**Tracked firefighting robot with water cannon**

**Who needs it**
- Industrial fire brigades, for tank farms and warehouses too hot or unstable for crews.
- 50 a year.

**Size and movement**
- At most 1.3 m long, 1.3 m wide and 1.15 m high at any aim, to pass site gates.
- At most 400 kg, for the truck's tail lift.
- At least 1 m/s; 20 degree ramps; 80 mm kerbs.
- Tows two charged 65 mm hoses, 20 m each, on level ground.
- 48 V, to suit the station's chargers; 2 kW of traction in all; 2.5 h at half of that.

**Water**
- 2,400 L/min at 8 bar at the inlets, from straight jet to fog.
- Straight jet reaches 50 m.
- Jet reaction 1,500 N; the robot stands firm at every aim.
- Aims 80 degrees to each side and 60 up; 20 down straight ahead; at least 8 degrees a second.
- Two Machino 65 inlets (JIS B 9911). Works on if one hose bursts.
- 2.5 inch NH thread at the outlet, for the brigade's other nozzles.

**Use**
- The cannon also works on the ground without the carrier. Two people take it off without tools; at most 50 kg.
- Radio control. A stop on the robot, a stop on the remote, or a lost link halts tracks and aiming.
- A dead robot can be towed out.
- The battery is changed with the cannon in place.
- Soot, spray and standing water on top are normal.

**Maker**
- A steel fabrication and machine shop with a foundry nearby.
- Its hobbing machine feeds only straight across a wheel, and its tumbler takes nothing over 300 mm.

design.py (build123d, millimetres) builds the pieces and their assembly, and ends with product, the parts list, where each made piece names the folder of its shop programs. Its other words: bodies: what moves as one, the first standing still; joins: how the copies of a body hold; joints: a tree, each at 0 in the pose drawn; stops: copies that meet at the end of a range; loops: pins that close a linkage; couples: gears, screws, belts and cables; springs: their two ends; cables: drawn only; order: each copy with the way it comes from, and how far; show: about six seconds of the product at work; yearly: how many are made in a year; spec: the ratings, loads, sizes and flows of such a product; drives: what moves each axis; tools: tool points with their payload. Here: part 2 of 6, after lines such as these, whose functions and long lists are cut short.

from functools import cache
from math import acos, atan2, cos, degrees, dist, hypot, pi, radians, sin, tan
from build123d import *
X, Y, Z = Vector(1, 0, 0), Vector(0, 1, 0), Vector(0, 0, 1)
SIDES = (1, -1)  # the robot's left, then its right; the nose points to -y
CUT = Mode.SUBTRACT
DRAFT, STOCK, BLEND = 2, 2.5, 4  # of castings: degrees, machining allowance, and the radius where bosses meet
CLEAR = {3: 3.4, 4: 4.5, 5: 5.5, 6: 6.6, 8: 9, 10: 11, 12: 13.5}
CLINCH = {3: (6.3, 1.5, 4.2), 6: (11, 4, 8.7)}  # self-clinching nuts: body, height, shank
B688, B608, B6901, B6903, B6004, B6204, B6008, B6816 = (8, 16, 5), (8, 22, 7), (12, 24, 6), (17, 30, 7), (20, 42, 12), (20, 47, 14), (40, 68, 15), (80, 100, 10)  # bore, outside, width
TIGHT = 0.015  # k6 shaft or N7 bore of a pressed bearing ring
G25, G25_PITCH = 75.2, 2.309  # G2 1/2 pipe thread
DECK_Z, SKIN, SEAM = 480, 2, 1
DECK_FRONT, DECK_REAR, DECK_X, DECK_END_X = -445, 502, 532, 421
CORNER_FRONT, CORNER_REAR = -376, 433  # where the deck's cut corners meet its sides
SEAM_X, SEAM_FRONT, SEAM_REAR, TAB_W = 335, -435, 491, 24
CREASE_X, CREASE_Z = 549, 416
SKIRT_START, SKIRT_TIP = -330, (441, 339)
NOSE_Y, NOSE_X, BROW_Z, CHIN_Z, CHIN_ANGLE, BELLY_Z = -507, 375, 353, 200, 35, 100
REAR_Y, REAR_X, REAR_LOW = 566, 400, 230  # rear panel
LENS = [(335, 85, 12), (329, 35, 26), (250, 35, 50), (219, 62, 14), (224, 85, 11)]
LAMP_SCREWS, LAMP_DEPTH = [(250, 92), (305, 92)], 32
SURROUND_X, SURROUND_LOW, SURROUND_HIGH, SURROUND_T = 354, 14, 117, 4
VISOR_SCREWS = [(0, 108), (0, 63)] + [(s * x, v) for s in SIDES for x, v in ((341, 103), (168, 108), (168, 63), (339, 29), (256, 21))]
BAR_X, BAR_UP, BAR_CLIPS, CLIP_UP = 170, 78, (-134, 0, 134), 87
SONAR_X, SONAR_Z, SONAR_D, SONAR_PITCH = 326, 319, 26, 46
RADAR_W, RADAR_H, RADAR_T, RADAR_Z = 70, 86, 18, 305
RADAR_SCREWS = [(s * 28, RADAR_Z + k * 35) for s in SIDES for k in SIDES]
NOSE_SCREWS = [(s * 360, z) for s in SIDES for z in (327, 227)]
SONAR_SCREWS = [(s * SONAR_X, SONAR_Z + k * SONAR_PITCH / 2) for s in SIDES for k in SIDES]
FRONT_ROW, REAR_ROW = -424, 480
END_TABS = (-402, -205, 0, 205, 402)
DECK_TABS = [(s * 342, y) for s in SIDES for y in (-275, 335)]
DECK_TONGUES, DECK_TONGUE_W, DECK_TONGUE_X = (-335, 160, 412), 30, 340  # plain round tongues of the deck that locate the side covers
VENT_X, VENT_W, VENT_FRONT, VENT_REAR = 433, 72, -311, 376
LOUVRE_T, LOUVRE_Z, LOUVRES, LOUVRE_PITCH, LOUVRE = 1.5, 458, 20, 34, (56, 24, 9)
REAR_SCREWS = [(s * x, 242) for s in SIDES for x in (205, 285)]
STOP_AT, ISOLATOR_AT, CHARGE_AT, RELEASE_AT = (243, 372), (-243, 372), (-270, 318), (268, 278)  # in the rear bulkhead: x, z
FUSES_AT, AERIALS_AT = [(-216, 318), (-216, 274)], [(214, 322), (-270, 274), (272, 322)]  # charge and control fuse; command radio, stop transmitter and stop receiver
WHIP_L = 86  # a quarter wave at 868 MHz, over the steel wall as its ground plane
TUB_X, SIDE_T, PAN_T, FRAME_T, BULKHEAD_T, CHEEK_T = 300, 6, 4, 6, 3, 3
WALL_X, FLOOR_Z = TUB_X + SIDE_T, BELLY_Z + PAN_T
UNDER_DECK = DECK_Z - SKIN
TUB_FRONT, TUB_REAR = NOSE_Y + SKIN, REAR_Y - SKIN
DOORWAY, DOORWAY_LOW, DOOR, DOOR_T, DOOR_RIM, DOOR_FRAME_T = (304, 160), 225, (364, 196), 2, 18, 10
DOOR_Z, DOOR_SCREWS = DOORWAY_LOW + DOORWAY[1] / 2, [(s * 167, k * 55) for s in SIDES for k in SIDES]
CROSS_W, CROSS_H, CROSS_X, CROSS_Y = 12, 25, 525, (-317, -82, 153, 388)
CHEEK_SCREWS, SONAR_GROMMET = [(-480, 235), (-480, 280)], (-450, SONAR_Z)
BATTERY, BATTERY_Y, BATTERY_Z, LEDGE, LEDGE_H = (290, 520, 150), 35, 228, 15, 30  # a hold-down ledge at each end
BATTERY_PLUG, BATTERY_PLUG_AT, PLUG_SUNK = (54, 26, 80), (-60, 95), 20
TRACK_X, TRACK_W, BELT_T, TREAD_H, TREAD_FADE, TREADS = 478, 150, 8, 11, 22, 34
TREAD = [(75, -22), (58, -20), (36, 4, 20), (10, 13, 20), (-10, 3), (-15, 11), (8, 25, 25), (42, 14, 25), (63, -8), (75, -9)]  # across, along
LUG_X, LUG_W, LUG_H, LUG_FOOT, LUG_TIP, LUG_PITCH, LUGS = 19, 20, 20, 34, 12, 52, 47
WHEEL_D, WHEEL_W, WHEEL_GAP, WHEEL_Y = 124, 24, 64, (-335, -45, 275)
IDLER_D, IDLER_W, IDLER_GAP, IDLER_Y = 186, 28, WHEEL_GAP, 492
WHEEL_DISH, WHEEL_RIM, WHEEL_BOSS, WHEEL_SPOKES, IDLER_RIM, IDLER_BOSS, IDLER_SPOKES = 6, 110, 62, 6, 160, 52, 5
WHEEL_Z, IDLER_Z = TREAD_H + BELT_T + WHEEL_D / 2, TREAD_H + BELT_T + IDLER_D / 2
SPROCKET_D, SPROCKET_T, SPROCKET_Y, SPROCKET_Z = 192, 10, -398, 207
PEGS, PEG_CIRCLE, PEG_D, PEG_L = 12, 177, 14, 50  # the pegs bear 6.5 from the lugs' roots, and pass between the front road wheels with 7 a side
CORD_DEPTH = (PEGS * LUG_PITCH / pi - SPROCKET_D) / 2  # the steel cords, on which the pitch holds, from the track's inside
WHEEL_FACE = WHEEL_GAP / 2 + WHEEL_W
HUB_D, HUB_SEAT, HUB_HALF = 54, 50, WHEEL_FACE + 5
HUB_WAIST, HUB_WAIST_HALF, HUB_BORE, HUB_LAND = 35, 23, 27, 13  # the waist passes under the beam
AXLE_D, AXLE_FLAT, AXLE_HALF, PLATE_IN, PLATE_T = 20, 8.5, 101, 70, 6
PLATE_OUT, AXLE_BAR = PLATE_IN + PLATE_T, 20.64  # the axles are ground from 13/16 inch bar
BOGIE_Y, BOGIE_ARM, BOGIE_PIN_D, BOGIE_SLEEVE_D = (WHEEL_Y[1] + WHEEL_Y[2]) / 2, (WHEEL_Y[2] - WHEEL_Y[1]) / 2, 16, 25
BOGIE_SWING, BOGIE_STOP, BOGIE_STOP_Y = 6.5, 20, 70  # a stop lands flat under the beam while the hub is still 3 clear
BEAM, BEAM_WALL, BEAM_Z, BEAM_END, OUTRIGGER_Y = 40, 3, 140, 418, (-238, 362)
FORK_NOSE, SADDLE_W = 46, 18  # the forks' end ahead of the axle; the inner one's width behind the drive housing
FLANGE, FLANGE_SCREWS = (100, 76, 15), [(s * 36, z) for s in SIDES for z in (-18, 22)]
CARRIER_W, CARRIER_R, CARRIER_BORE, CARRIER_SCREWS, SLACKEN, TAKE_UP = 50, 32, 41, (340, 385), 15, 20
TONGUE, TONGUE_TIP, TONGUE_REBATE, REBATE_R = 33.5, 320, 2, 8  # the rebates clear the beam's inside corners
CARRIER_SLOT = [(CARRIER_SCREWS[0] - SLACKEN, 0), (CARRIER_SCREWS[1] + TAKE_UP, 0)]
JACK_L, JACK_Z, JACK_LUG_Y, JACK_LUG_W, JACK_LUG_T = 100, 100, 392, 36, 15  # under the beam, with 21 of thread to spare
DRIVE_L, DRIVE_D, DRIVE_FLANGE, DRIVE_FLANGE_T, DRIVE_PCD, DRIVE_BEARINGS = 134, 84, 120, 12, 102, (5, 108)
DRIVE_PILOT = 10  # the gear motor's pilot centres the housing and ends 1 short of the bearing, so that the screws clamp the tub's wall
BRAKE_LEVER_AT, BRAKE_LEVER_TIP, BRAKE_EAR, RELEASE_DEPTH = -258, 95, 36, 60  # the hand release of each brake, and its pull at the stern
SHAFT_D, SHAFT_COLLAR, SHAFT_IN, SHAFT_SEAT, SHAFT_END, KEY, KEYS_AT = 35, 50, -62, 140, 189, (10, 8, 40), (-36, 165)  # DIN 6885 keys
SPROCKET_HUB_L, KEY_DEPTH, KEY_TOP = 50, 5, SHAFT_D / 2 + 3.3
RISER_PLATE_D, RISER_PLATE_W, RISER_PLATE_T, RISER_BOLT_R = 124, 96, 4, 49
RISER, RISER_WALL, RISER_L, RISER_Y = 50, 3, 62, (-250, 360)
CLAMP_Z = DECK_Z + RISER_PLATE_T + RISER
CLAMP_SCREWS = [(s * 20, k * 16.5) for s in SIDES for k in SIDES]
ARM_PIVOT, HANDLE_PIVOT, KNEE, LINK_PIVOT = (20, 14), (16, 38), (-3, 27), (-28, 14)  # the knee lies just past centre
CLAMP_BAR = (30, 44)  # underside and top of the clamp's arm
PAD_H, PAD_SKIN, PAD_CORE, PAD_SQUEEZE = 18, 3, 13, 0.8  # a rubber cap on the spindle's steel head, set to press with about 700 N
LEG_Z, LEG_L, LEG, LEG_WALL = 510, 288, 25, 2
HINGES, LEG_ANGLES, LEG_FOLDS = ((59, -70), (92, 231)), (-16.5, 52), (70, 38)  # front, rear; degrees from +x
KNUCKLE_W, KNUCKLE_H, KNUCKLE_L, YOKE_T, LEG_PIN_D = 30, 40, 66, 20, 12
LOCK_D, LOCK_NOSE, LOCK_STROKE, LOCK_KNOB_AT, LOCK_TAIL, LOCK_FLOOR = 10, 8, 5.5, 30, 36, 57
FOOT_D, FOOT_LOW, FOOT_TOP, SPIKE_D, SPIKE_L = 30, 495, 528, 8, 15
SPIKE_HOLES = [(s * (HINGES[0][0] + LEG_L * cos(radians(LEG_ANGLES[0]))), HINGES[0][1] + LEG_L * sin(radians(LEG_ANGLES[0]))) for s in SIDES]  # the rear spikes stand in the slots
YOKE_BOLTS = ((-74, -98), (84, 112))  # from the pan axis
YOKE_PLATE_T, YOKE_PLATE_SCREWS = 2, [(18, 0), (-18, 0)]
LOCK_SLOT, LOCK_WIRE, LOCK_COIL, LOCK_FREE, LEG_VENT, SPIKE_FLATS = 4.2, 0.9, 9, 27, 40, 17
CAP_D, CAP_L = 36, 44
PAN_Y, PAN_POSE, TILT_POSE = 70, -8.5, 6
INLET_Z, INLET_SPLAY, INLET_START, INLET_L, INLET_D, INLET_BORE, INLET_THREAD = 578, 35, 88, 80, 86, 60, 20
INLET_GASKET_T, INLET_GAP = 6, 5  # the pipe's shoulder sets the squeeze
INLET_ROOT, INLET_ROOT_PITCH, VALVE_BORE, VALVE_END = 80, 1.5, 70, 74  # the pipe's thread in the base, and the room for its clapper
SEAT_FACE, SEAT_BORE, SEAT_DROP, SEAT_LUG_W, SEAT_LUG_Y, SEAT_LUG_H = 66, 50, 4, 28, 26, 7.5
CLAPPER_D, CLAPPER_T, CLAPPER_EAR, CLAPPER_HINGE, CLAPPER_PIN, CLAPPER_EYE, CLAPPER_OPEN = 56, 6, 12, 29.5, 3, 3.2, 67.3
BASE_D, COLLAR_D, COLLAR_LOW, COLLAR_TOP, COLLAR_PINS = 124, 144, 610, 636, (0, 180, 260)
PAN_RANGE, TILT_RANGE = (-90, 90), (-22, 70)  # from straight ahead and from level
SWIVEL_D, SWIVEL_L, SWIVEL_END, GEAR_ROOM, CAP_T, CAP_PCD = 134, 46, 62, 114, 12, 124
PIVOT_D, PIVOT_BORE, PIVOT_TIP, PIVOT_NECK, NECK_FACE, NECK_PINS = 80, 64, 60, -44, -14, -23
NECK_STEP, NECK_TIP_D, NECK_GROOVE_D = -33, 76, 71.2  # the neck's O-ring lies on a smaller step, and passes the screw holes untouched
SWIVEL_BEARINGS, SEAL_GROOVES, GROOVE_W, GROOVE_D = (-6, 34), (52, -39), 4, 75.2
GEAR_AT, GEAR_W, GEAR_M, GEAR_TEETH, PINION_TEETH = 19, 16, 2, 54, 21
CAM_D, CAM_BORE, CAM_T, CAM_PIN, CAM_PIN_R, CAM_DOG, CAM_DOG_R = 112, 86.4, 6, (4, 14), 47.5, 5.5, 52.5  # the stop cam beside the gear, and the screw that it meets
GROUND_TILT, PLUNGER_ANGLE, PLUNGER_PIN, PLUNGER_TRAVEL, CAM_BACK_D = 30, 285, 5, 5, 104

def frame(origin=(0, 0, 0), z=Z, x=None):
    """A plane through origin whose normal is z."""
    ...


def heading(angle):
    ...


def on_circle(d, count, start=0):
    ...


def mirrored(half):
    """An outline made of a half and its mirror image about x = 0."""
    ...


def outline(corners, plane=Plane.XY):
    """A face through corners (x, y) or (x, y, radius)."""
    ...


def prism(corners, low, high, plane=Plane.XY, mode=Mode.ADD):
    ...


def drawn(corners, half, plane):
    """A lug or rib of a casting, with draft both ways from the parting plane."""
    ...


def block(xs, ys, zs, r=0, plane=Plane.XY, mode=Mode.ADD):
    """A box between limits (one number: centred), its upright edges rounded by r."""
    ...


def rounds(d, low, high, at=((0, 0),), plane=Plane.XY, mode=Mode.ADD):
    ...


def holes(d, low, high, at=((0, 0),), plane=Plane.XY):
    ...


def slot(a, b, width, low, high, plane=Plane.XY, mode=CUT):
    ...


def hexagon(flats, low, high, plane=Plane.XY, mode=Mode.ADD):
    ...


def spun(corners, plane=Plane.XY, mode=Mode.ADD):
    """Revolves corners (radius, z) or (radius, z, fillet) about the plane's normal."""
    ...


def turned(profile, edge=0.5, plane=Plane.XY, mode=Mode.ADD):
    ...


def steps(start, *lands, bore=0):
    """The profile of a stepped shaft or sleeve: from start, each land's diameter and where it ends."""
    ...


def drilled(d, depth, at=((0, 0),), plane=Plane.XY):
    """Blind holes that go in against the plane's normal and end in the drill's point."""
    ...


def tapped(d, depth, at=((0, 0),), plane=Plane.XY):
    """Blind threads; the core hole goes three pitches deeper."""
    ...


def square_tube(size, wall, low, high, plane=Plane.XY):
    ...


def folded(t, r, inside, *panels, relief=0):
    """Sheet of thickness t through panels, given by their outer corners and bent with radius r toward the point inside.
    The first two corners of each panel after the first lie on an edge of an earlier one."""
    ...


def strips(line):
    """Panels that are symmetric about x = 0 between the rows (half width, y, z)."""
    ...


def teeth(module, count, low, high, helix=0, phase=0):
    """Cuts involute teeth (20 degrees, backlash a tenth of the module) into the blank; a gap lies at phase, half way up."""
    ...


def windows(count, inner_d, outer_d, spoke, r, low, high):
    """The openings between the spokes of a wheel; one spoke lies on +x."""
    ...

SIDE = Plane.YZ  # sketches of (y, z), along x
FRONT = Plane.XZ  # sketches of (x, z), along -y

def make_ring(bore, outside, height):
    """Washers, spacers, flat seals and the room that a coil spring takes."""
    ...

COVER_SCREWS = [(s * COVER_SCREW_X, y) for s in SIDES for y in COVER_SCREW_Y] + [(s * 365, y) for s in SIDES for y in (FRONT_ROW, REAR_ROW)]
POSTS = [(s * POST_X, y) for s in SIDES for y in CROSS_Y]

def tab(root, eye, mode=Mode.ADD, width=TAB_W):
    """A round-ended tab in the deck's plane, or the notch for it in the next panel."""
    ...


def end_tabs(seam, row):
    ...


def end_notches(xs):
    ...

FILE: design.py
def make_rear_panel():
    face = FRONT.offset(-REAR_Y)
    with BuildPart() as rear:
        folded(SKIN, SKIN, (0, 0, 300), *strips([(DECK_END_X, SEAM_REAR, DECK_Z), (DECK_END_X, DECK_REAR, DECK_Z), (REAR_X, REAR_Y, CREASE_Z), (WALL_X, REAR_Y, REAR_LOW)]))
        end_tabs(SEAM_REAR, REAR_ROW)
        holes(CLEAR[4], 0, SKIN, REAR_SCREWS, face)
        for d, centres in ((42, [STOP_AT, RELEASE_AT]), (54, [ISOLATOR_AT]), (34, [CHARGE_AT, *FUSES_AT]), (24, AERIALS_AT)):  # the panel comes off over them
            holes(d, 0, SKIN, centres, face)
        block(DOOR[0] + 14, (REAR_LOW - 10, DOOR_Z + DOOR[1] / 2 + 4), (0, SKIN), 6, face, CUT)
    return rear.part


@cache
def make_left_cover():
    """The wing over the track: deck strip, side, skirt and two corner facets."""
    def facet_point(corners, x, z):
        a, b, c = map(Vector, corners)
        normal = (b - a).cross(c - a)
        return Vector(x, a.Y - (normal.X * (x - a.X) + normal.Z * (z - a.Z)) / normal.Y, z)

    inner, end_x, gap = SEAM_X + SEAM / 2, DECK_END_X + 1.5, 1.5
    front = [(end_x, DECK_FRONT, DECK_Z), (DECK_X, CORNER_FRONT, DECK_Z), (NOSE_X + 2, NOSE_Y, BROW_Z)]
    rear = [(end_x, DECK_REAR, DECK_Z), (DECK_X, CORNER_REAR, DECK_Z), (REAR_X + 2, REAR_Y, CREASE_Z)]
    crease_front, crease_rear = facet_point(front, CREASE_X, CREASE_Z) + Y * gap, facet_point(rear, CREASE_X, CREASE_Z) - Y * gap
    top = [(inner, SEAM_FRONT + SEAM, DECK_Z), (end_x, SEAM_FRONT + SEAM, DECK_Z), *front[:2], *rear[1::-1], (end_x, SEAM_REAR - SEAM, DECK_Z), (inner, SEAM_REAR - SEAM, DECK_Z)]
    side = [Vector(front[1]) + Y * gap, Vector(rear[1]) - Y * gap, crease_rear, crease_front]
    skirt = [(CREASE_X, SKIRT_START, CREASE_Z), crease_rear, (CREASE_X, *SKIRT_TIP), (CREASE_X, SKIRT_START, CREASE_Z - 2)]
    facets = [[c[0], facet_point(c, DECK_X - gap, DECK_Z), facet_point(c, CREASE_X - gap, CREASE_Z), c[2]] for c in (front, rear)]
    with BuildPart() as cover:
        folded(SKIN, SKIN, (400, 0, 400), top, side, skirt, *facets, relief=1)
        for y in DECK_TONGUES:
            tab((WALL_X, y), (DECK_TONGUE_X, y), CUT, DECK_TONGUE_W)
        for x, y in DECK_TABS[:2]:
            tab((0.9 * x, y), (x, y), CUT)
        end_notches(END_TABS[-1:])
        holes(SPIKE_D + 1, UNDER_DECK, DECK_Z, SPIKE_HOLES[:1])
        block(VENT_W, (VENT_FRONT, VENT_REAR), (UNDER_DECK, DECK_Z), 2, frame((VENT_X, 0, 0)), CUT)
        holes(CLEAR[4], UNDER_DECK, DECK_Z, [p for p in COVER_SCREWS + POSTS if p[0] > 0])
    return cover.part


def make_right_cover():
    left = make_left_cover()
    with BuildPart() as cover:
        mirror(left, Plane.YZ)
    return cover.part


@cache
def make_left_cheek():
    """Closes the side of the nose, and carries the nose panel and a sonar."""
    top, low, slope = BROW_Z - 3, CHIN_Z + 4, tan(radians(CHIN_ANGLE))
    wing = [(TUB_FRONT, low), (TUB_FRONT, top), (-385, top), (-385, 262), (-450, 255), (-450, 165), (-420, 150), (-420, 106), (TUB_FRONT + 98 * slope, 106), (TUB_FRONT + 10, low - 10 / slope), (TUB_FRONT + 10, low)]
    face = FRONT.offset(-TUB_FRONT)
    with BuildPart() as cheek:
        folded(CHEEK_T, 3, (340, -480, 280), [(x, TUB_FRONT, z) for x, z in ((WALL_X, low), (NOSE_X, low), (NOSE_X, top), (WALL_X, top))],
               [(NOSE_X, y, z) for y, z in wing], [(WALL_X, y, z) for y, z in ((TUB_FRONT, low), (TUB_FRONT, top), (-466, top), (-466, low))])
        holes(CLINCH[6][2], -CHEEK_T, 0, NOSE_SCREWS[:2], face)
        holes(CLEAR[4], -CHEEK_T, 0, SONAR_SCREWS[:2], face)
        holes(17, -CHEEK_T, 0, [(SONAR_X, SONAR_Z)], face)
        holes(CLEAR[6], WALL_X, WALL_X + CHEEK_T, CHEEK_SCREWS, SIDE)
        holes(12, NOSE_X - CHEEK_T, NOSE_X, CHEEK_SCREWS, SIDE)  # for the key
    return cheek.part


def make_right_cheek():
    left = make_left_cheek()
    with BuildPart() as cheek:
        mirror(left, Plane.YZ)
    return cheek.part


LOUVRE_Y = (VENT_FRONT + VENT_REAR) / 2
LOUVRE_ROW = [(k - (LOUVRES - 1) / 2) * LOUVRE_PITCH for k in range(LOUVRES)]


def louvre_trough():
    half, wall, reach = VENT_W / 2 + LOUVRE_T, UNDER_DECK - LOUVRE_Z, 368
    with BuildPart() as trough:
        folded(LOUVRE_T, LOUVRE_T, (0, 0, wall), [(-half, -reach, 0), (half, -reach, 0), (half, reach, 0), (-half, reach, 0)],
               *[[(s * half, -reach, 0), (s * half, reach, 0), (s * half, reach, wall), (s * half, -reach, wall)] for s in SIDES])
        holes(CLEAR[5], 0, LOUVRE_T, [(0, LOUVRE_Y - y) for y in CROSS_Y[::3]])
    return trough.part


def make_louvre():
    """A sunken trough whose hoods open to the rear."""
    (length, width, height), trough = LOUVRE, louvre_trough()
    with BuildPart() as louvre:
        add(trough)
        with BuildPart(mode=Mode.PRIVATE) as hood:
            prism(mirrored([(length / 2, 0), (length / 2 - height, height)]), -width / 2, width / 2, FRONT)
            prism([(-width / 2, 0), (width / 2, 0), (-width / 2, height)], -length, length, SIDE, Mode.INTERSECT)
        with Locations(*[(0, y, LOUVRE_T) for y in LOUVRE_ROW]):
            add(hood.part)
        with Locations(*[(0, y, 0) for y in LOUVRE_ROW]):
            add(hood.part, mode=CUT)
    return louvre.part


def lens_outline(side):
    return [(side * x, *rest) for x, *rest in LENS]


def make_lamp_surround():
    with BuildPart() as surround:
        block(2 * SURROUND_X, (SURROUND_LOW, SURROUND_HIGH), (-SURROUND_T, 0), 6)
        for s in SIDES:
            extrude(Face(outline(lens_outline(s)).outer_wire().offset_2d(0.5)), SURROUND_T, dir=-Z, mode=CUT)
        holes(4, -SURROUND_T, 0, VISOR_SCREWS)
        holes(3, -SURROUND_T, 0, [(x, CLIP_UP) for x in BAR_CLIPS])
        holes(CLEAR[4], -SURROUND_T, 0, mirrored(LAMP_SCREWS))
        holes(7, -SURROUND_T, 0, [(BAR_X - 5, BAR_UP)])
    return surround.part


def make_headlamp(side):
    with BuildPart() as lamp:
        prism(lens_outline(side), -SURROUND_T, 5)
        fillet(lamp.edges().group_by(Axis.Z)[-1], 3)
        block((side * 216, side * 334), (36, 97), (-LAMP_DEPTH, -SURROUND_T), 10)
        holes(4, -SURROUND_T - 8, -SURROUND_T, [(side * x, v) for x, v in LAMP_SCREWS])
    return lamp.part


def make_light_bar():
    with BuildPart() as bar:
        block((BAR_UP - 3.5, BAR_UP + 3.5), (0, 7), 2 * BAR_X, 3, SIDE)
        for x in BAR_CLIPS:
            slot((x, BAR_UP), (x, CLIP_UP), 6.5, 0, 1.5, mode=Mode.ADD)
        holes(CLEAR[3], 0, 1.5, [(x, CLIP_UP) for x in BAR_CLIPS])
        rounds(5, -6, 2, [(BAR_X - 5, BAR_UP)])
    return bar.part


def make_sonar():
    with BuildPart() as sonar:
        slot((0, -SONAR_PITCH / 2), (0, SONAR_PITCH / 2), 12, -6, 0, mode=Mode.ADD)
        turned(steps(-30, (22, 0), (16, 8)))
        holes(4, -6, 0, [(0, k * SONAR_PITCH / 2) for k in SIDES])
    return sonar.part


def make_sonar_bezel():
    with BuildPart() as bezel:
        spun([(8, 0), (SONAR_D / 2, 0), (SONAR_D / 2, 6, 3), (8, 6)])
    return bezel.part


def make_radar():
    with BuildPart() as radar:
        block(RADAR_W, RADAR_H, (0, RADAR_T), 6)
        chamfer(radar.edges().group_by(Axis.Z)[-1], 1)
        rounds(12, -14, 0)
        holes(CLEAR[4], 0, RADAR_T, [(x, z - RADAR_Z) for x, z in RADAR_SCREWS])
    return radar.part


# ======== Electrics of the carrier

def make_battery():
    """Its socket and its pull handle face the door."""
    width, length, height = BATTERY
    back = FRONT.offset(-length / 2)
    with BuildPart() as battery:
        prism(mirrored([(length / 2 + LEDGE, 0, 3), (length / 2 + LEDGE, LEDGE_H, 4), (length / 2, LEDGE_H), (length / 2, height, 4)]), -width / 2, width / 2, SIDE)
        block(width, (0, height), 2 * length, 8, FRONT, Mode.INTERSECT)
        block(*BATTERY_PLUG[:2], (0, PLUG_SUNK), 3, back.shift_origin(back.from_local_coords(BATTERY_PLUG_AT)), CUT)
        handle = Plane.XY.offset(BATTERY_PLUG_AT[1])
        block((0, 130), (length / 2 - 12, length / 2 + 42), 12, 12, handle)
        block((12, 118), (length / 2, length / 2 + 30), 12, 4, handle, CUT)
        for s in SIDES:  # sunken lifting handles
            block(110, (s * 150, s * 210), (height - 45, height), 8, mode=CUT)
            rounds(14, -56, 56, [(s * 180, height - 9)], SIDE)
    return battery.part


def make_battery_plug():
    with BuildPart() as plug:
        block(*BATTERY_PLUG[:2], (-PLUG_SUNK, BATTERY_PLUG[2] - PLUG_SUNK), 3)
    return plug.part


def make_unit(unit, fins=0):
    """A cased electrical unit on a foot with two screws."""
    (length, width, height), pitch, _ = unit
    with BuildPart() as case:
        block(pitch + 14, width, (0, 3), 4)
        block(length, width, (3, height), 4)
        for k in range(fins):
            block(5, width, (height - 12, height), 0, frame(((k - (fins - 1) / 2) * 10, 0, 0)), CUT)
        holes(CLEAR[4], 0, 3, [(s * pitch / 2, 0) for s in SIDES])
    return case.part


def make_panel_fitting(thread, collar, height, depth):
    """A socket, switch or aerial that is held in one hole by a nut."""
    with BuildPart() as fitting:
        turned(steps(-depth, (thread, 0), (collar, 3), (collar - 4, height)))
    return fitting.part


def make_whip_aerial():
    with BuildPart() as aerial:
        turned(steps(-10, (12, 0), (22, 3)))
        spun([(0, 3), (7, 3), (4, 22), (3, 3 + WHIP_L, 2), (0, 3 + WHIP_L)])
    return aerial.part


def make_brake_release():
    with BuildPart() as pull:
        turned(steps(-RELEASE_DEPTH, (22, 0), (30, 3), (12, 26)))
        spun([(0, 26), (20, 26, 4), (20, 40, 6), (0, 40)])
    return pull.part


def make_panel_nut(thread):
    with BuildPart() as nut:
        hexagon(thread + 5, 0, 4)
        holes(thread, 0, 4)
    return nut.part


def make_stop_button():
    with BuildPart() as button:
        spun([(0, -47), (11, -47), (11, 0), (15, 0), (15, 11), (9, 11), (9, 20), (20, 22), (20, 39, 8), (0, 39)])
    return button.part


def make_isolator():
    with BuildPart() as isolator:
        turned(steps(-50, (22, 0), (52, 14)))
        block(12, 48, (14, 34), 4)
    return isolator.part


# ======== Track drive

def make_drive_motor():
    """Planetary reducer, brushless motor and spring brake in line, behind the face z = 0."""
    with BuildPart() as motor:
        block(110, 110, (-20, 0), 12)
        turned(steps(-280, (96, -235), (100, -105), (108, -20)))
        block(110, 110, (-235, -105), 18)
        turned(steps(0, (B6008[1] - 0.08, DRIVE_PILOT), bore=60))
        turned(steps(-62, (58.2, -49.9), (50.2, 0)), 0, mode=CUT)
        holes(8, -18, 0, on_circle(DRIVE_PCD, 4, 45))
        block(50, (55, 75), (-200, -140), 3)
        lever = Plane.XY.offset(BRAKE_LEVER_AT)  # the release lever stands between two ears for the cable's sheath; it is drawn at rest
        for x, width in ((0, 10), (BRAKE_EAR - 2, 4), (2 - BRAKE_EAR, 4)):
            block((x - width / 2, x + width / 2), (25, BRAKE_LEVER_TIP + 8), 16, plane=lever)
    return motor.part


def make_drive_output():
    with BuildPart() as output:
        turned(steps(-62, (58, -50), (50, 0), bore=SHAFT_D))
        block((0, KEY_TOP), KEY[0], (-62, 0), mode=CUT)
    return output.part


def make_drive_housing():
    inner, outer, seat = DRIVE_BEARINGS[0] + B6008[2], DRIVE_BEARINGS[1], B6008[1] - TIGHT
    with BuildPart() as housing:
        turned([(seat, 0), (DRIVE_FLANGE, 0), (DRIVE_FLANGE, DRIVE_FLANGE_T), (DRIVE_D, DRIVE_FLANGE_T), (DRIVE_D, DRIVE_L), (seat, DRIVE_L),
                (seat, outer), (60, outer), (60, inner), (seat, inner)])
        holes(CLEAR[8], 0, DRIVE_FLANGE_T, on_circle(DRIVE_PCD, 4, 45))
    return housing.part


def keyway(d, at, key, depth):
    slot((0, at + (key[0] - key[2]) / 2), (0, at + (key[2] - key[0]) / 2), key[0], d / 2 - depth, d, SIDE)


def make_drive_shaft():
    groove = DRIVE_BEARINGS[0]  # DIN 471 40 x 1.75
    with BuildPart() as shaft:
        turned(steps(SHAFT_IN, (SHAFT_D - 0.02, -3), (B6008[0] - 0.1, groove - 1.85), (37.5, groove), (B6008[0] + TIGHT, DRIVE_BEARINGS[1] + B6008[2]), (SHAFT_COLLAR, SHAFT_SEAT), (SHAFT_D - 0.04, SHAFT_END)))
        tapped(12, 24, plane=Plane.XY.offset(SHAFT_END))
        for z in KEYS_AT:
            keyway(SHAFT_D, z, KEY, KEY_DEPTH)
    return shaft.part


SPROCKET_HUB = (WALL_X + SHAFT_SEAT - TRACK_X, WALL_X + SHAFT_SEAT + SPROCKET_HUB_L - TRACK_X)  # its faces, from the middle of the track


def sprocket_body(stock=0):
    """The lantern wheel as cast; web, pegs and hub draw from the middle of the web."""
    low, high, half = SPROCKET_HUB[0] - stock, SPROCKET_HUB[1] + stock, SPROCKET_T / 2
    slope = tan(radians(DRAFT))

    def cone(r, z, way=1, *fillet_r):
        return (r - way * abs(z) * slope, z, *fillet_r)

    with BuildPart() as body:
        spun([(0, low), cone(34, low), cone(34, -half, 1, 5), (SPROCKET_D / 2 + 5, -half), (SPROCKET_D / 2 + 5, half), cone(34, half, 1, 5), cone(34, high), (0, high)])
        for d, centres in ((22, on_circle(SPROCKET_D, PEGS, 180 / PEGS)), (22, on_circle(108, PEGS // 2, 180 / PEGS))):
            for p in centres:
                spun([(0, -half), cone(d / 2, -half, -1), (d / 2, 0), cone(d / 2, half, -1), (0, half)], frame((*p, 0)), CUT)
        for p in on_circle(PEG_CIRCLE, PEGS):
            for s in SIDES:
                spun([(0, half), (PEG_D / 2 + 4, half), cone(PEG_D / 2, half, 1, 3), cone(PEG_D / 2, PEG_L / 2, 1, 2), (0, PEG_L / 2)], frame((*p, 0), Z * s))
        spun([(SPROCKET_D / 2, 0), cone(SPROCKET_D / 2, -SPROCKET_T), (SPROCKET_D, -SPROCKET_T), (SPROCKET_D, SPROCKET_T), cone(SPROCKET_D / 2, SPROCKET_T)], mode=CUT)  # the rim
    return body.part


def make_sprocket():
    """It runs open inside the track: the robot is driven from a distance."""
    body = sprocket_body()
    with BuildPart() as sprocket:
        add(body)
        turned([(0, SPROCKET_HUB[0]), (SHAFT_D + 2, SPROCKET_HUB[0]), (SHAFT_D, SPROCKET_HUB[0] + 1), (SHAFT_D, SPROCKET_HUB[1]), (0, SPROCKET_HUB[1])], 0, mode=CUT)
        block((0, KEY_TOP), KEY[0], SPROCKET_HUB, mode=CUT)
    return sprocket.part


def belt_line(depth=0):
    """The track as (y, z), at a depth from its inside: round the sprocket, the first road wheel and the idler."""
    wheels = [(Vector(y, z), d / 2 + depth) for y, z, d in ((SPROCKET_Y, SPROCKET_Z, SPROCKET_D), (WHEEL_Y[0], WHEEL_Z, WHEEL_D), (IDLER_Y, IDLER_Z, IDLER_D))]
    pairs = list(zip(wheels, wheels[1:] + wheels[:1]))
    normals = [heading(degrees(atan2((b - a).Y, (b - a).X) - acos((ra - rb) / (b - a).length))) for (a, ra), (b, rb) in pairs]
    edges = []
    for k, ((a, ra), (b, rb)) in enumerate(pairs):
        edges.append(Edge.make_tangent_arc(a + normals[k - 1] * ra, Z.cross(normals[k - 1]), a + normals[k] * ra))
        edges.append(Edge.make_line(a + normals[k] * ra, b + normals[k] * rb))
    return edges, degrees(atan2(normals[-1].Y, normals[-1].X))


def belt_places(count, shift=0):
    """Planes on the inside of the track, evenly spaced along its cords: z points out of the loop, y the way it runs when driving forward."""
    edges, planes = belt_line(CORD_DEPTH)[0], []
    for k in range(count):
        way = (k + shift) * sum(e.length for e in edges) / count
        for edge in edges:
            if way <= edge.length:
                planes.append(Plane(edge @ (way / edge.length), -Z, (edge % (way / edge.length)).cross(Z)).offset(-CORD_DEPTH))
                break
            way -= edge.length
    return planes


def make_track():
    inside = Wire(belt_line()[0])
    with BuildPart() as crown:  # the treads fall away toward the edges
        middle = extrude(Face(inside.offset_2d(BELT_T + TREAD_H)), TRACK_W / 2 - TREAD_FADE, both=True)
        for face in middle.faces().filter_by(Plane.XY):
            extrude(face, TREAD_FADE + 1, taper=degrees(atan2(TREAD_H - 3, TREAD_FADE)))
    with BuildPart() as track:
        extrude(Face(inside.offset_2d(BELT_T), [inside]), TRACK_W / 2, both=True)
        treads = [outline([(s * u, *rest) for u, *rest in TREAD], place.offset(2)) for s in SIDES for place in belt_places(TREADS, 0.5 * (s < 0))]
        normals = [place.z_dir for s in SIDES for place in belt_places(TREADS, 0.5 * (s < 0))]
        add([Solid.extrude(face, n * (BELT_T + TREAD_H)) for face, n in zip(treads, normals)])
        add(crown.part, mode=Mode.INTERSECT)
        lug = mirrored([(LUG_FOOT / 2, 2), (LUG_TIP / 2, -LUG_H)])
        add([place * Solid.extrude(outline(lug, SIDE.offset(s * LUG_X - LUG_W / 2)), X * LUG_W) for place in belt_places(LUGS) for s in SIDES])
    return track.part


# ======== Track frame and wheels

def make_track_beam():
    with BuildPart() as beam:
        square_tube(BEAM, BEAM_WALL, OUTRIGGER_Y[0] + BEAM / 2, BEAM_END, SIDE)
        holes(BOGIE_SLEEVE_D, -BEAM, BEAM, [(BOGIE_Y, 0)], FRONT)
        slot(*CARRIER_SLOT, CLEAR[8], 0, BEAM)
    return beam.part


OUTRIGGER_X = WALL_X + FLANGE[2]

def make_front_outrigger():
    with BuildPart() as tube:
        square_tube(BEAM, BEAM_WALL, 0, TRACK_X + PLATE_IN - OUTRIGGER_X)
    return tube.part


def make_rear_outrigger():
    with BuildPart() as tube:
        square_tube(BEAM, BEAM_WALL, 0, TRACK_X - BEAM / 2 - OUTRIGGER_X)
    return tube.part


def make_outrigger_flange():
    with BuildPart() as flange:
        block(*FLANGE[:2], (0, FLANGE[2]), 8)
        holes(12, 0, FLANGE[2], FLANGE_SCREWS)
        holes(16, 0, FLANGE[2])  # vents the tube in welding
    return flange.part


def axle_holes(centres, keyed):
    """Holes for wheel axles; a keyed one has a flat on top."""
    with BuildSketch(mode=Mode.PRIVATE) as shape:
        with Locations(*centres):
            Circle(AXLE_D / 2 + 0.15)
            if keyed:
                with Locations((0, AXLE_FLAT + 0.2)):
                    Rectangle(AXLE_D, 5, align=(Align.CENTER, Align.MIN), mode=CUT)
    extrude(shape.sketch, PLATE_T, dir=Z, mode=CUT)


def fork_plate(keyed, *horn):
    reach, up = OUTRIGGER_Y[0] - WHEEL_Y[0], BEAM_Z - WHEEL_Z
    prism([(-FORK_NOSE, -20, 20), (20, -20, 30), (reach + 30, 14, 4), (reach + 30, up + 28, 4), (62, up + 28, 10), *horn], 0, PLATE_T)
    axle_holes([(0, 0)], keyed)
    return reach, up


def make_outer_fork():
    with BuildPart() as fork:
        reach, up = fork_plate(True)
        holes(7, 0, PLATE_T, [(reach - 30, up - 8), (reach - 4, up - 8)])
    return fork.part


def make_inner_fork():
    """Its saddle props the drive housing, so that the track's pull stays in the track frame. The frame is pushed against the housing before its screws are tightened."""
    y, z = SPROCKET_Y - WHEEL_Y[0], SPROCKET_Z - WHEEL_Z
    with BuildPart() as fork:
        reach, up = fork_plate(False, (y + DRIVE_D / 2 + SADDLE_W, z, 10), (-FORK_NOSE, z))
        holes(DRIVE_D, 0, PLATE_T, [(y, z)])
        block(BEAM + 0.4, BEAM + 0.4, (0, PLATE_T), 4, frame((reach, up + 0.2, 0)), CUT)
    return fork.part


def bogie_plate(keyed):
    drop = WHEEL_Z - BEAM_Z
    with BuildPart() as plate:
        with BuildSketch():
            with BuildLine():
                top, low, tip = (Vector(BOGIE_ARM, drop) + heading(a) * 20 for a in (48, -110, -30))
                ThreePointArc(top, (0, 32), (-top.X, top.Y))
                ThreePointArc(low, (0, -48), (-low.X, low.Y))
                for s in SIDES:
                    ThreePointArc(*[(s * p.X, p.Y) for p in (top, tip, low)])
            make_face()
        extrude(amount=PLATE_T, dir=Z)
        axle_holes(mirrored([(BOGIE_ARM, drop)]), keyed)
        holes(10.3, 0, PLATE_T)
    return plate.part


def make_outer_bogie_plate():
    return bogie_plate(True)


def make_inner_bogie_plate():
    return bogie_plate(False)


def make_bogie_stop():
    """Ties the two plates together, and ends the bogie's swing against the beam."""
    with BuildPart() as stop:
        block(BOGIE_STOP, BOGIE_STOP, 2 * PLATE_IN)
    return stop.part


def make_bogie_sleeve():
    half = PLATE_IN - 1.2
    with BuildPart() as sleeve:
        turned([(18, -half), (BOGIE_SLEEVE_D, -half), (BOGIE_SLEEVE_D, half), (18, half), (18, half - 18), (17, half - 18), (17, 18 - half), (18, 18 - half)])
    return sleeve.part


def make_bogie_pin():
    with BuildPart() as pin:
        turned(steps(-PLATE_IN, (BOGIE_PIN_D, PLATE_IN)))
        for s in SIDES:
            tapped(10, 20, plane=frame(Z * s * PLATE_IN, Z * s))
    return pin.part


def make_wheel_axle():
    """A flat on its outer seat keys it in the plate."""
    shoulder = PLATE_OUT - 1
    with BuildPart() as axle:
        turned(steps(-AXLE_HALF, (16, -shoulder), (AXLE_D, shoulder), (16, AXLE_HALF)), 0.8)
        block((AXLE_FLAT, AXLE_D), AXLE_D, (PLATE_IN - 2, shoulder), mode=CUT)
    return axle.part


def make_wheel_hub():
    """The wheels are tight only on a land inboard of the bearing seats, which so keep their size."""
    seat, gap, tight, free = HUB_HALF - B6004[2], WHEEL_GAP / 2, HUB_SEAT + 0.09, HUB_SEAT - 0.03
    groove = [(free, WHEEL_FACE + 2.15), (47, WHEEL_FACE + 2.15), (47, WHEEL_FACE), (free, WHEEL_FACE)]  # DIN 471 50 x 2
    half = [(HUB_BORE, seat - 3), (36, seat - 3), (36, seat), (B6004[1] - TIGHT, seat), (B6004[1] - TIGHT, HUB_HALF), (free, HUB_HALF), *groove,
            (free, gap + HUB_LAND + 1), (tight, gap + HUB_LAND), (tight, gap), (HUB_D, gap), (HUB_D, HUB_WAIST_HALF), (HUB_WAIST, HUB_WAIST_HALF)]
    with BuildPart() as hub:
        turned(half + [(d, -z) for d, z in reversed(half)], 0.3)
    return hub.part


def spacer(length):
    with BuildPart() as sleeve:
        turned(steps(0, (26, length), bore=21))
    return sleeve.part


def make_hub_spacer():
    return spacer(2 * (HUB_HALF - B6004[2]))


def make_axle_spacer():
    return spacer(PLATE_IN - HUB_HALF)


def make_idler_spacer():
    return spacer((IDLER_GAP - CARRIER_W) / 2)


def make_carrier_spacer():
    return spacer(CARRIER_W - 2 * B6204[2])


WHEEL_BLANK, IDLER_BLANK = steps(0, (WHEEL_D, WHEEL_W), bore=HUB_SEAT), steps(0, (IDLER_D, IDLER_W), bore=AXLE_D + 0.04)


def make_road_wheel():
    with BuildPart() as wheel:
        turned(WHEEL_BLANK, 1)
        turned(steps(WHEEL_W - WHEEL_DISH, (WHEEL_RIM, WHEEL_W), bore=WHEEL_BOSS), 0, mode=CUT)
        windows(WHEEL_SPOKES, WHEEL_BOSS + 2, WHEEL_RIM - 2, 8, 6, 0, WHEEL_W)
    return wheel.part


def make_idler_wheel():
    with BuildPart() as wheel:
        turned(IDLER_BLANK, 1)
        turned(steps(IDLER_W - WHEEL_DISH, (IDLER_RIM, IDLER_W), bore=IDLER_BOSS), 0, mode=CUT)
        windows(IDLER_SPOKES, IDLER_BOSS + 6, IDLER_RIM - 18, 13, 7, 0, IDLER_W)
    return wheel.part


IDLER_HALF = IDLER_GAP / 2 + IDLER_W


def make_idler_axle():
    with BuildPart() as axle:
        turned(steps(1 - IDLER_HALF, (AXLE_D, IDLER_HALF - 1)))
        for s in SIDES:
            tapped(10, 24, plane=frame(Z * s * (IDLER_HALF - 1), Z * s))
    return axle.part


TONGUE_TOP, TONGUE_END = BEAM_Z + BEAM / 2 - BEAM_WALL - IDLER_Z, TONGUE_TIP - IDLER_Y  # from the idler's axis
REBATES = [((TONGUE_END - 10, z), (-CARRIER_R - 18, z)) for z in (TONGUE_TOP + REBATE_R - TONGUE_REBATE, TONGUE_TOP - TONGUE - REBATE_R + TONGUE_REBATE)]


def make_idler_carrier():
    """Its tongue is guided in the beam, and the jack screw bears on its head, which stays well inside the tips of the track's lugs."""
    low, r, half = TONGUE_TOP - TONGUE, CARRIER_R, CARRIER_W / 2
    with BuildPart() as carrier:
        prism([(TONGUE_END, low, 2), (-r, low, 10), (-r, -r, 8), (r, -r, r), (r, TONGUE_TOP, r), (TONGUE_END, TONGUE_TOP, 2)], -half, half)
        holes(CARRIER_BORE, -half, half)
        for s in SIDES:
            block((TONGUE_END, -r), (0, TONGUE_TOP), (s * TONGUE / 2, s * half), mode=CUT)
            for start, end in REBATES:
                slot(start, end, 2 * REBATE_R, *sorted((s * (TONGUE / 2 - TONGUE_REBATE), s * half)))
            turned([(0, 0), (B6204[1] + 1, 0), (B6204[1] - TIGHT, -0.5), (B6204[1] - TIGHT, -B6204[2]), (0, -B6204[2])], 0, frame(Z * s * half, Z * s), CUT)
        tapped(8, 16, [(y - IDLER_Y, 0) for y in CARRIER_SCREWS], frame(Y * TONGUE_TOP, Y))
    return carrier.part


def make_jack_lug():
    with BuildPart() as lug:
        prism(mirrored([(JACK_LUG_W / 2, -15, 10), (JACK_LUG_W / 2, BEAM_Z - BEAM / 2 - JACK_Z)]), 0, JACK_LUG_T)
        holes(12, 0, JACK_LUG_T)
    return lug.part


# ======== Risers and toggle clamps

def make_riser_plate():
    with BuildPart() as plate:
        with BuildSketch() as shape:
            Circle(RISER_PLATE_D / 2)
            Rectangle(RISER_PLATE_D, RISER_PLATE_W, mode=Mode.INTERSECT)
            fillet(shape.vertices().filter_by(lambda v: abs(v.Y) > 1), 10)
            for start in (-36, 144):
                SlotArc(Edge.make_circle(RISER_BOLT_R, start_angle=start, end_angle=start + 72), CLEAR[8], mode=CUT)
        extrude(amount=RISER_PLATE_T)
    return plate.part


def make_riser_tube():
    with BuildPart() as tube:
        square_tube(RISER, RISER_WALL, -RISER_L / 2, RISER_L / 2, SIDE)
        holes(CLEAR[5], 0, RISER, CLAMP_SCREWS)
    return tube.part


def make_slot_nut():
    with BuildPart() as nut:
        prism(mirrored([(9.5, -8), (9.5, 0), (4.8, 0), (4.8, 2)]), -10, 10, FRONT)
        holes(8, -8, 2)
    return nut.part


def cheeks(corners, inner, outer):
    for s in SIDES:
        prism(corners, min(s * inner, s * outer), max(s * inner, s * outer), FRONT)


def make_clamp_base():
    with BuildPart() as base:
        block(58, 46, (0, 3), 4)
        cheeks([(-29, 3), (29, 3), (29, 23, 8), (8, 23, 8), (0, 12, 6), (-14, 12, 6), (-21, 22, 6), (-38, 22, 6)], 8.7, 11.2)
        rounds(6, -11.6, 11.6, [ARM_PIVOT, LINK_PIVOT], FRONT)
        holes(CLEAR[5], 0, 3, CLAMP_SCREWS)
    return base.part


def make_clamp_arm():
    low, top = CLAMP_BAR
    with BuildPart() as arm:
        cheeks([(13, 7, 6), (27, 7, 6), (31, low, 5), (130, low), (130, top), (9, top, 6)], 6, 8.5)
        block((127.5, 130), 12, CLAMP_BAR)
        rounds(6, -9.5, 9.5, [HANDLE_PIVOT], FRONT)
        holes(6.1, -9, 9, [ARM_PIVOT], FRONT)
    return arm.part


def make_clamp_handle():
    with BuildPart() as handle:
        cheeks([(22, 44, 5), (22, 32, 5), (-3, 20, 6), (-22, 32, 6), (-50, 32), (-50, 44)], 3.2, 5.8)
        block((-56, -44), 11.6, (32, 44))
        rounds(6, -5.8, 5.8, [KNEE], FRONT)
        holes(6.1, -6, 6, [HANDLE_PIVOT], FRONT)
    return handle.part


def make_clamp_grip():
    with BuildPart() as grip:
        prism([(-56, 29), (-56, 47), (-142, 49, 6), (-142, 35, 6), (-95, 34, 60)], -8, 8, FRONT)
        fillet(grip.edges().filter_by(lambda e: abs(e.center().Y) > 7 and e.center().X < -57), 4)
    return grip.part


def make_clamp_link():
    with BuildPart() as link:
        slot(KNEE, LINK_PIVOT, 11, -3, 3, FRONT, Mode.ADD)
        rounds(10, -8.5, 8.5, [LINK_PIVOT], FRONT)
        holes(6.1, -9, 9, [KNEE, LINK_PIVOT], FRONT)
    return link.part


def make_clamp_spindle():
    (low, top), sole = CLAMP_BAR, FOOT_TOP - CLAMP_Z - PAD_SQUEEZE
    with BuildPart() as spindle:
        turned(steps(sole + PAD_SKIN, (PAD_CORE, sole + PAD_H), (8, top + 16)), 0)
        for z, way in ((low, -1), (top, 1)):
            block(18, 19, (z, z + 1.5 * way), 2)
            hexagon(13, *sorted((z + 1.5 * way, z + 8 * way)))
    return spindle.part


def make_clamp_pad():
    with BuildPart() as pad:
        spun([(0, 0), (7, 0, 1), (10, 12), (10, PAD_H, 3), (0, PAD_H)])
        holes(PAD_CORE, PAD_SKIN, PAD_H)
    return pad.part


# ======== Monitor: legs and base

def yoke(end):
    """A T-shaped plate under the base. Each arm ends in a flat that stops the leg open, a round, and a flat that stops it folded."""
    hinge, angle, fold, bolts = Vector(HINGES[end]) - Y * PAN_Y, LEG_ANGLES[end], LEG_FOLDS[end], YOKE_BOLTS[end]
    r = KNUCKLE_W / 2

    def point(turn, out, across):
        return tuple(hinge + heading(angle + turn) * out + heading(angle + turn + 90) * across)[:2]

    arm = [point(0, r, -11), (*point(0, r, r * tan(radians(fold / 2))), r), point(fold, r, 10)]
    if end == 0:
        half = [(30, hinge.Y - r), *arm, (18, hinge.Y + 22, 8), (18, bolts[0] + 14, 8)]
    else:
        half = [(20, bolts[0] - 14, 8), (20, hinge.Y - 17, 20), (hinge.X + 10, hinge.Y - 17, 6), *arm]
    with BuildPart() as plate:
        prism(mirrored(half), -YOKE_T / 2, YOKE_T / 2)
        holes(LEG_PIN_D, -YOKE_T, YOKE_T, mirrored([(hinge.X, hinge.Y)]))
        holes(CLEAR[10], -YOKE_T, YOKE_T, [(0, y) for y in bolts])
        for s in SIDES:
            x, y = point(0, r, 0)
            drilled(LOCK_NOSE + 0.2, LOCK_STROKE, plane=frame((s * x, y, 0), heading(90 - s * (90 - angle))))
        if end == 0:
            tapped(5, 10, YOKE_PLATE_SCREWS, FRONT.offset(r - hinge.Y))
    return plate.part


def make_front_yoke():
    return yoke(0)


def make_rear_yoke():
    return yoke(1)


def make_yoke_plate():
    with BuildPart() as plate:
        block(52, 24, (0, YOKE_PLATE_T), 8)
        holes(CLEAR[5], 0, YOKE_PLATE_T, YOKE_PLATE_SCREWS)
        holes(11, 0, YOKE_PLATE_T)
    return plate.part


def make_leg_knuckle():
    r, neck = KNUCKLE_W / 2, LEG / 2 + 0.5
    with BuildPart() as knuckle:
        prism([(-r, -r, r), (KNUCKLE_L, -r), (KNUCKLE_L, r), (-r, r, r)], -KNUCKLE_H / 2, KNUCKLE_H / 2)
        for s in SIDES:
            prism([(24, s * KNUCKLE_H / 2), (34, s * neck, 8), (KNUCKLE_L, s * neck), (KNUCKLE_L, s * KNUCKLE_H / 2)], -r, r, FRONT, CUT)
        block((-r, r + 0.1), KNUCKLE_W, YOKE_T + 0.4, mode=CUT)
        holes(LEG_PIN_D, -KNUCKLE_H, KNUCKLE_H)
        holes(LOCK_D, r, LOCK_FLOOR, plane=SIDE)
        slot((LOCK_KNOB_AT, 0), (LOCK_KNOB_AT + LOCK_STROKE, 0), LOCK_SLOT, -r, r, FRONT)
    return knuckle.part


LEG_CLIP_Z = -KNUCKLE_H / 2 - 1.2


def make_leg_pin():
    """Tight in the knuckle's upper cheek, free in the yoke."""
    d, tight, top = LEG_PIN_D - 0.06, LEG_PIN_D + 0.05, KNUCKLE_H / 2
    tip = steps(LEG_CLIP_Z - 2, (d, LEG_CLIP_Z), (11.5, LEG_CLIP_Z + 1.1), (d, top - 9))[:-1]  # DIN 471 12 x 1
    with BuildPart() as pin:
        turned(tip + steps(top - 8, (tight, top), (16, top + 2))[1:], 0)
        chamfer([pin.edges().sort_by(Axis.Z)[k] for k in (0, -1)], 0.5)
    return pin.part


def make_lock_pin():
    face = KNUCKLE_W / 2
    with BuildPart() as pin:
        turned(steps(face - LOCK_STROKE + 0.7, (LOCK_NOSE, face), (LOCK_D - 0.15, LOCK_TAIL)))
        holes(4, -LOCK_D, LOCK_D, [(0, LOCK_KNOB_AT)], SIDE)
    return pin.part


def make_lock_spring():
    return make_ring(LOCK_COIL - 2 * LOCK_WIRE, LOCK_COIL, LOCK_FLOOR - LOCK_TAIL)


def make_leg_tube():
    with BuildPart() as tube:
        square_tube(LEG, LEG_WALL, KNUCKLE_L, LEG_L - 9, SIDE)
        holes(FOOT_D, -LEG, LEG, [(LEG_L, 0)])
        holes(4, -LEG, 0, [(LEG_L - LEG_VENT, 0)])  # vent for welding
    return tube.part


def make_leg_foot():
    with BuildPart() as foot:
        turned(steps(0, (FOOT_D, FOOT_TOP - FOOT_LOW)), 1)
        tapped(10, 18, plane=frame(z=-Z))
    return foot.part


def make_spike():
    shoulder = FOOT_LOW - DECK_Z
    with BuildPart() as spike:
        turned([(0, -SPIKE_L), (2, -SPIKE_L), (SPIKE_D, 3 - SPIKE_L), (SPIKE_D, 0), (19, 0), (19, shoulder), (7.6, shoulder), (7.6, shoulder + 3), (10, shoulder + 3), (10, shoulder + 15), (0, shoulder + 15)])
        for s in SIDES:
            block(20, (s * SPIKE_FLATS / 2, s * 12), (0, shoulder), mode=CUT)  # spanner flats
    return spike.part


def make_spike_cap():
    with BuildPart() as cap:
        spun([(0, -CAP_L / 2), (CAP_D / 2, -CAP_L / 2, 4), (CAP_D / 2, CAP_L / 2, 4), (9, CAP_L / 2), (9, 0), (0, 0)])
    return cap.part


INLET_WAYS = [heading(90 - s * INLET_SPLAY) for s in SIDES]
BASE_TOP, BASE_PAD = COLLAR_TOP - INLET_Z, LEG_Z + YOKE_T / 2 - INLET_Z
EYE_SEAT, EYE_SPOT, EYE_THREAD = frame((0, -84, -14), (0, -1, 1)), 21, 15
PIN_SEAT, PIN_TIP, PIN_SPOT = COLLAR_D / 2 - 1, PIVOT_D / 2 - 4, 16  # the first two from the pan axis, then the spot face's diameter
NECK_BORE, PIN_DEPTH = [(PIVOT_D, NECK_FACE - NECK_STEP + 1), (NECK_TIP_D, NECK_FACE - PIVOT_NECK + 4)], NECK_FACE - NECK_PINS  # diameter, depth
DRAIN_SEAT, DRAIN_SPOT, DRAIN_THREAD = frame(-Z * 52, -Z), 23, (14, 1.5)


def neck_seat(plane):
    """The stepped bore that takes a pivot's neck, with a lead-in at each step."""
    mouth = 0
    for d, depth in NECK_BORE:
        turned([(0, -mouth), (d + 2, -mouth), (d, -mouth - 1), (d, -depth), (0, -depth)], 0, plane, CUT)
        mouth = depth


def base_body(stock=0):
    """The base as cast, without its waterway; stock lies on the faces that are machined."""
    low = COLLAR_LOW - INLET_Z
    with BuildPart() as body:
        spun([(0, -53), (BASE_D / 2, -49, 40), (BASE_D / 2, low - 6, 4), (COLLAR_D / 2, low, 3), (COLLAR_D / 2, BASE_TOP + stock), (0, BASE_TOP + stock)], frame(x=heading(225)))
        add([Solid.make_cylinder(INLET_D / 2 + 3, INLET_START + stock - 20, frame(way * 20, way, Z)) for way in INLET_WAYS])
        fillet(body.edges(Select.NEW), 3)
        drawn([(-50, 21), (-112, -41, 6), (-112, BASE_PAD - STOCK), (-60, BASE_PAD - STOCK), (-30, -38)], 13, SIDE)
        fillet(body.edges(Select.NEW), BLEND)
        drawn([(-48, 0), (-92, -46, 6), (-92, BASE_PAD + 3), (-62, BASE_PAD + 3), (-33, -36)], 22, SIDE)
        drawn([(50, -10), (126, -28, 6), (126, BASE_PAD - STOCK), (68, BASE_PAD - STOCK), (30, -38)], 13, SIDE)
    return body.part


def base_waterway(reach=0):
    with BuildPart() as room:
        spun([(0, -41), (53, -41, 32), (53, 20, 10), (36, 30), (36, BASE_TOP + reach), (0, BASE_TOP + reach)], frame(x=-Y))
        for way in INLET_WAYS:
            rounds(INLET_BORE - 2, 0, INLET_START + reach, plane=frame(z=way, x=Z))
    return room.part


def make_monitor_base():
    body, waterway = base_body(), base_waterway()
    with BuildPart() as base:
        add(body)
        add(waterway, mode=CUT)
        block(60, 300, (BASE_PAD - 2 * STOCK, BASE_PAD), mode=CUT)
        neck_seat(Plane.XY.offset(BASE_TOP))
        for way in INLET_WAYS:
            holes(INLET_ROOT, INLET_START - INLET_THREAD - INLET_GAP, INLET_START, plane=frame(z=way, x=Z))
        for angle in COLLAR_PINS:
            seat = frame(heading(angle) * (COLLAR_D / 2 - 1) + Z * (BASE_TOP - PIN_DEPTH), heading(angle))
            holes(PIN_SPOT, 0, 2, plane=seat)
            holes(12, -33, 0, plane=seat)
        tapped(10, 18, [(0, -y) for ys in YOKE_BOLTS for y in ys], frame(Z * BASE_PAD, -Z))
        holes(EYE_SPOT, 0, 3, plane=EYE_SEAT)
        tapped(8, EYE_THREAD, plane=EYE_SEAT)
        holes(DRAIN_SPOT, 0, 3, plane=DRAIN_SEAT)
        holes(DRAIN_THREAD[0], -12, 0, plane=DRAIN_SEAT)
    return base.part


def make_inlet_pipe():
    with BuildPart() as pipe:
        outside = steps(-INLET_THREAD, (INLET_ROOT, -3), (INLET_ROOT - 2.4, 0), (INLET_D, INLET_L), (71.5, INLET_L + 4), (G25, INLET_L + INLET_THREAD), bore=INLET_BORE)[1:]
        turned(outside + [(INLET_BORE, VALVE_END), (VALVE_BORE, VALVE_END), (VALVE_BORE, -INLET_THREAD)], 0.5)
    return pipe.part


def make_inlet_gasket():
    return make_ring(VALVE_BORE - 4, INLET_ROOT - 2, INLET_GASKET_T)


CLAPPER_AXIS = frame((0, CLAPPER_HINGE, SEAT_FACE - CLAPPER_T / 2), X)
SEAT_BLANK = steps(SEAT_FACE - SEAT_LUG_H, (VALVE_BORE - 0.08, VALVE_END))
EAR_SLOT, EAR_SLOT_W, EAR_RELIEF = [(0, CLAPPER_HINGE), (0, VALVE_BORE / 2 + 8)], CLAPPER_EAR + 1, 2


def make_clapper_seat():
    """Bonded against the shoulder in the inlet pipe; the bore lies off centre, to leave room for the hinge."""
    low = SEAT_FACE - SEAT_LUG_H
    with BuildPart() as seat:
        turned(SEAT_BLANK)
        with BuildSketch(Plane.XY.offset(low)):
            Circle(VALVE_BORE)
            with Locations((0, SEAT_LUG_Y)):
                Rectangle(SEAT_LUG_W, 15, align=(Align.CENTER, Align.MIN), mode=CUT)
        extrude(amount=SEAT_LUG_H, mode=CUT)
        holes(SEAT_BORE, low, VALVE_END, [(0, -SEAT_DROP)])
        block(EAR_SLOT_W, (0, VALVE_BORE), (low, SEAT_FACE), mode=CUT)
        slot(*EAR_SLOT, EAR_SLOT_W, SEAT_FACE, SEAT_FACE + EAR_RELIEF)
        holes(CLAPPER_PIN, -SEAT_LUG_W, SEAT_LUG_W, plane=CLAPPER_AXIS)
    return seat.part


def make_clapper():
    """Shuts an inlet whose hose is off or burst. The pipe stops it aslant, so that a backflow closes it however the pipe is turned."""
    with BuildPart() as clapper:
        rounds(CLAPPER_D, 0, CLAPPER_T, [(0, -SEAT_DROP)])
        block(CLAPPER_EAR, (0, CLAPPER_HINGE + 3.5), (0, CLAPPER_T), 1)
        holes(CLAPPER_EYE, -CLAPPER_EAR, CLAPPER_EAR, [(CLAPPER_HINGE, CLAPPER_T / 2)], SIDE)
    return clapper.part


def make_drain_valve():
    with BuildPart() as valve:
        turned(steps(-10, (DRAIN_THREAD[0], 0), (15, 14)))
        hexagon(19, 0, 7)
    return valve.part


def make_hose_coupling():
    """Machino 65 (JIS B 9911), female, with its rubber guard ring."""
    with BuildPart() as coupling:
        spun([(G25 / 2, 0), (44.5, 0, 1), (44.5, 42), (47.5, 45, 2), (47.5, 56), (46, 58), (46, 62), (54, 63, 7), (54, 87, 9), (35, 87), (35, 34), (30, 34), (30, 21), (G25 / 2, 21)])
        block(8, (44, 49), (4, 38), 1)
    return coupling.part


def make_eye_bolt():
    with BuildPart() as eye:
        turned([(0, -13), (8, -13), (8, 0), (20, 0), (20, 3), (14, 6), (0, 6)], 0)
        with Locations(SIDE.shift_origin((0, 0, 19))):
            Torus(14, 4)
    return eye.part


LOCK_TIP, DOG_TIP = 9.5, 7  # the holes in the pivots' necks
KNOB_FLUTES, FLUTES = (20, 37), on_circle(44, 6, 30)


def lock_screw(*head):
    """A brass screw whose plain tip bottoms in the neck of the pan pivot."""
    turned(steps(PIN_TIP - PIN_SEAT, (LOCK_TIP - 0.1, -30), (12, -1.5), (9.4, 1.5), (15, 5), *head))


def make_lock_knob():
    with BuildPart() as knob:
        lock_screw(*zip((34, 40), KNOB_FLUTES))
        holes(8, *KNOB_FLUTES, FLUTES)
    return knob.part


def make_lock_plug():
    with BuildPart() as plug:
        lock_screw((40, 16))
    return plug.part


# ======== Monitor: swivels and waterway

PIVOT_BLANK = steps(PIVOT_NECK, (NECK_TIP_D - 0.1, SEAL_GROOVES[1] - GROOVE_W / 2), (NECK_GROOVE_D, SEAL_GROOVES[1] + GROOVE_W / 2), (NECK_TIP_D - 0.1, NECK_STEP),
                    (PIVOT_D - 0.06, NECK_FACE + 4), (PIVOT_D + TIGHT, SWIVEL_BEARINGS[0] + B6816[2]),
                    (86, GEAR_AT - GEAR_W / 2), (GEAR_M * (GEAR_TEETH + 2), GEAR_AT + GEAR_W / 2), (86, SWIVEL_BEARINGS[1]), (PIVOT_D + TIGHT, SWIVEL_BEARINGS[1] + B6816[2]),
                    (PIVOT_D - 0.1, SEAL_GROOVES[0] - GROOVE_W / 2), (GROOVE_D, SEAL_GROOVES[0] + GROOVE_W / 2), (PIVOT_D - 0.1, PIVOT_TIP), bore=PIVOT_BORE)


def cam_pins(turn=0):
    return [tuple(heading(turn + angle) * CAM_PIN_R)[:2] for angle in (120, 180, 240)]


def stop_cam(limits, relief=None):
    """A steel sector on the pivot; the stop screw runs in its gap, whose middle lies on +x."""
    half = (limits[1] - limits[0]) / 2
    apex = X * -CAM_DOG / 2 / sin(radians(half))
    far = apex + heading(half) * CAM_D
    with BuildPart() as cam:
        rounds(CAM_D, 0, CAM_T)
        if relief:
            prism(relief, 0, CAM_T, mode=CUT)
            rounds(CAM_BACK_D, 0, CAM_T)
        holes(CAM_BORE, 0, CAM_T)
        prism([(apex.X, 0), (far.X, -far.Y), (CAM_D, 0), (far.X, far.Y)], 0, CAM_T, mode=CUT)
        holes(CAM_PIN[0], 0, CAM_T, cam_pins())
    return cam.part


def make_pan_cam():
    """Its rim covers the pan sensor on one side of straight ahead, so its edge is the zero and the side is always known."""
    return stop_cam(PAN_RANGE)


def make_tilt_cam():
    """Its back is relieved to pass the worm, and one end of the relief meets the ground stop's pin."""
    angle = PLUNGER_ANGLE - CAM_TURNS[1] + GROUND_TILT
    step = [tuple(heading(angle) * r + heading(angle - 90) * PLUNGER_PIN / 2)[:2] for r in (0, CAM_D)]
    return stop_cam(TILT_RANGE, [*step, (-CAM_D, 0), (0, -CAM_D), (0, 0)])


PLUNGER_THREAD = SWIVEL_D / 2 - CAM_DOG_R - PLUNGER_TRAVEL


def make_plunger_body():
    with BuildPart() as body:
        turned(steps(-PLUNGER_THREAD, (10, 10)))
        hexagon(12, 0, 3.5)
        holes(PLUNGER_PIN + 0.05, -PLUNGER_THREAD, 10)
    return body.part


def make_plunger_pin():
    with BuildPart() as pin:
        spun([(6, 4 + PLUNGER_TRAVEL), (10.5, 4 + PLUNGER_TRAVEL, 1), (10.5, 15 + PLUNGER_TRAVEL, 4), (0, 15 + PLUNGER_TRAVEL), (0, 10 + PLUNGER_TRAVEL), (6, 10 + PLUNGER_TRAVEL)])
        turned(steps(-PLUNGER_THREAD, (PLUNGER_PIN, 12 + PLUNGER_TRAVEL)), 0.3)
    return pin.part


def pivot(helix, pins, pin_d, cam_turn):
    with BuildPart() as tube:
        turned(PIVOT_BLANK, 0.3)
        teeth(GEAR_M, GEAR_TEETH, GEAR_AT - GEAR_W / 2, GEAR_AT + GEAR_W / 2, helix)
        for angle in pins:
            holes(pin_d, PIN_TIP, PIVOT_D, plane=frame(Z * NECK_PINS, heading(angle)))
        drilled(CAM_PIN[0], CAM_PIN[1] - CAM_T + 0.5, [(x, -y) for x, y in cam_pins(cam_turn)], frame(Z * (GEAR_AT - GEAR_W / 2), -Z))
    return tube.part


TARGET, TARGET_R = (6, 12), GEAR_ROOM / 2 - 0.5
TARGET_FACE = frame((-TARGET_R, 0, GEAR_AT), -X)
PAN_PIVOT_TURN = PAN_POSE + 180  # a tooth gap faces the pinion
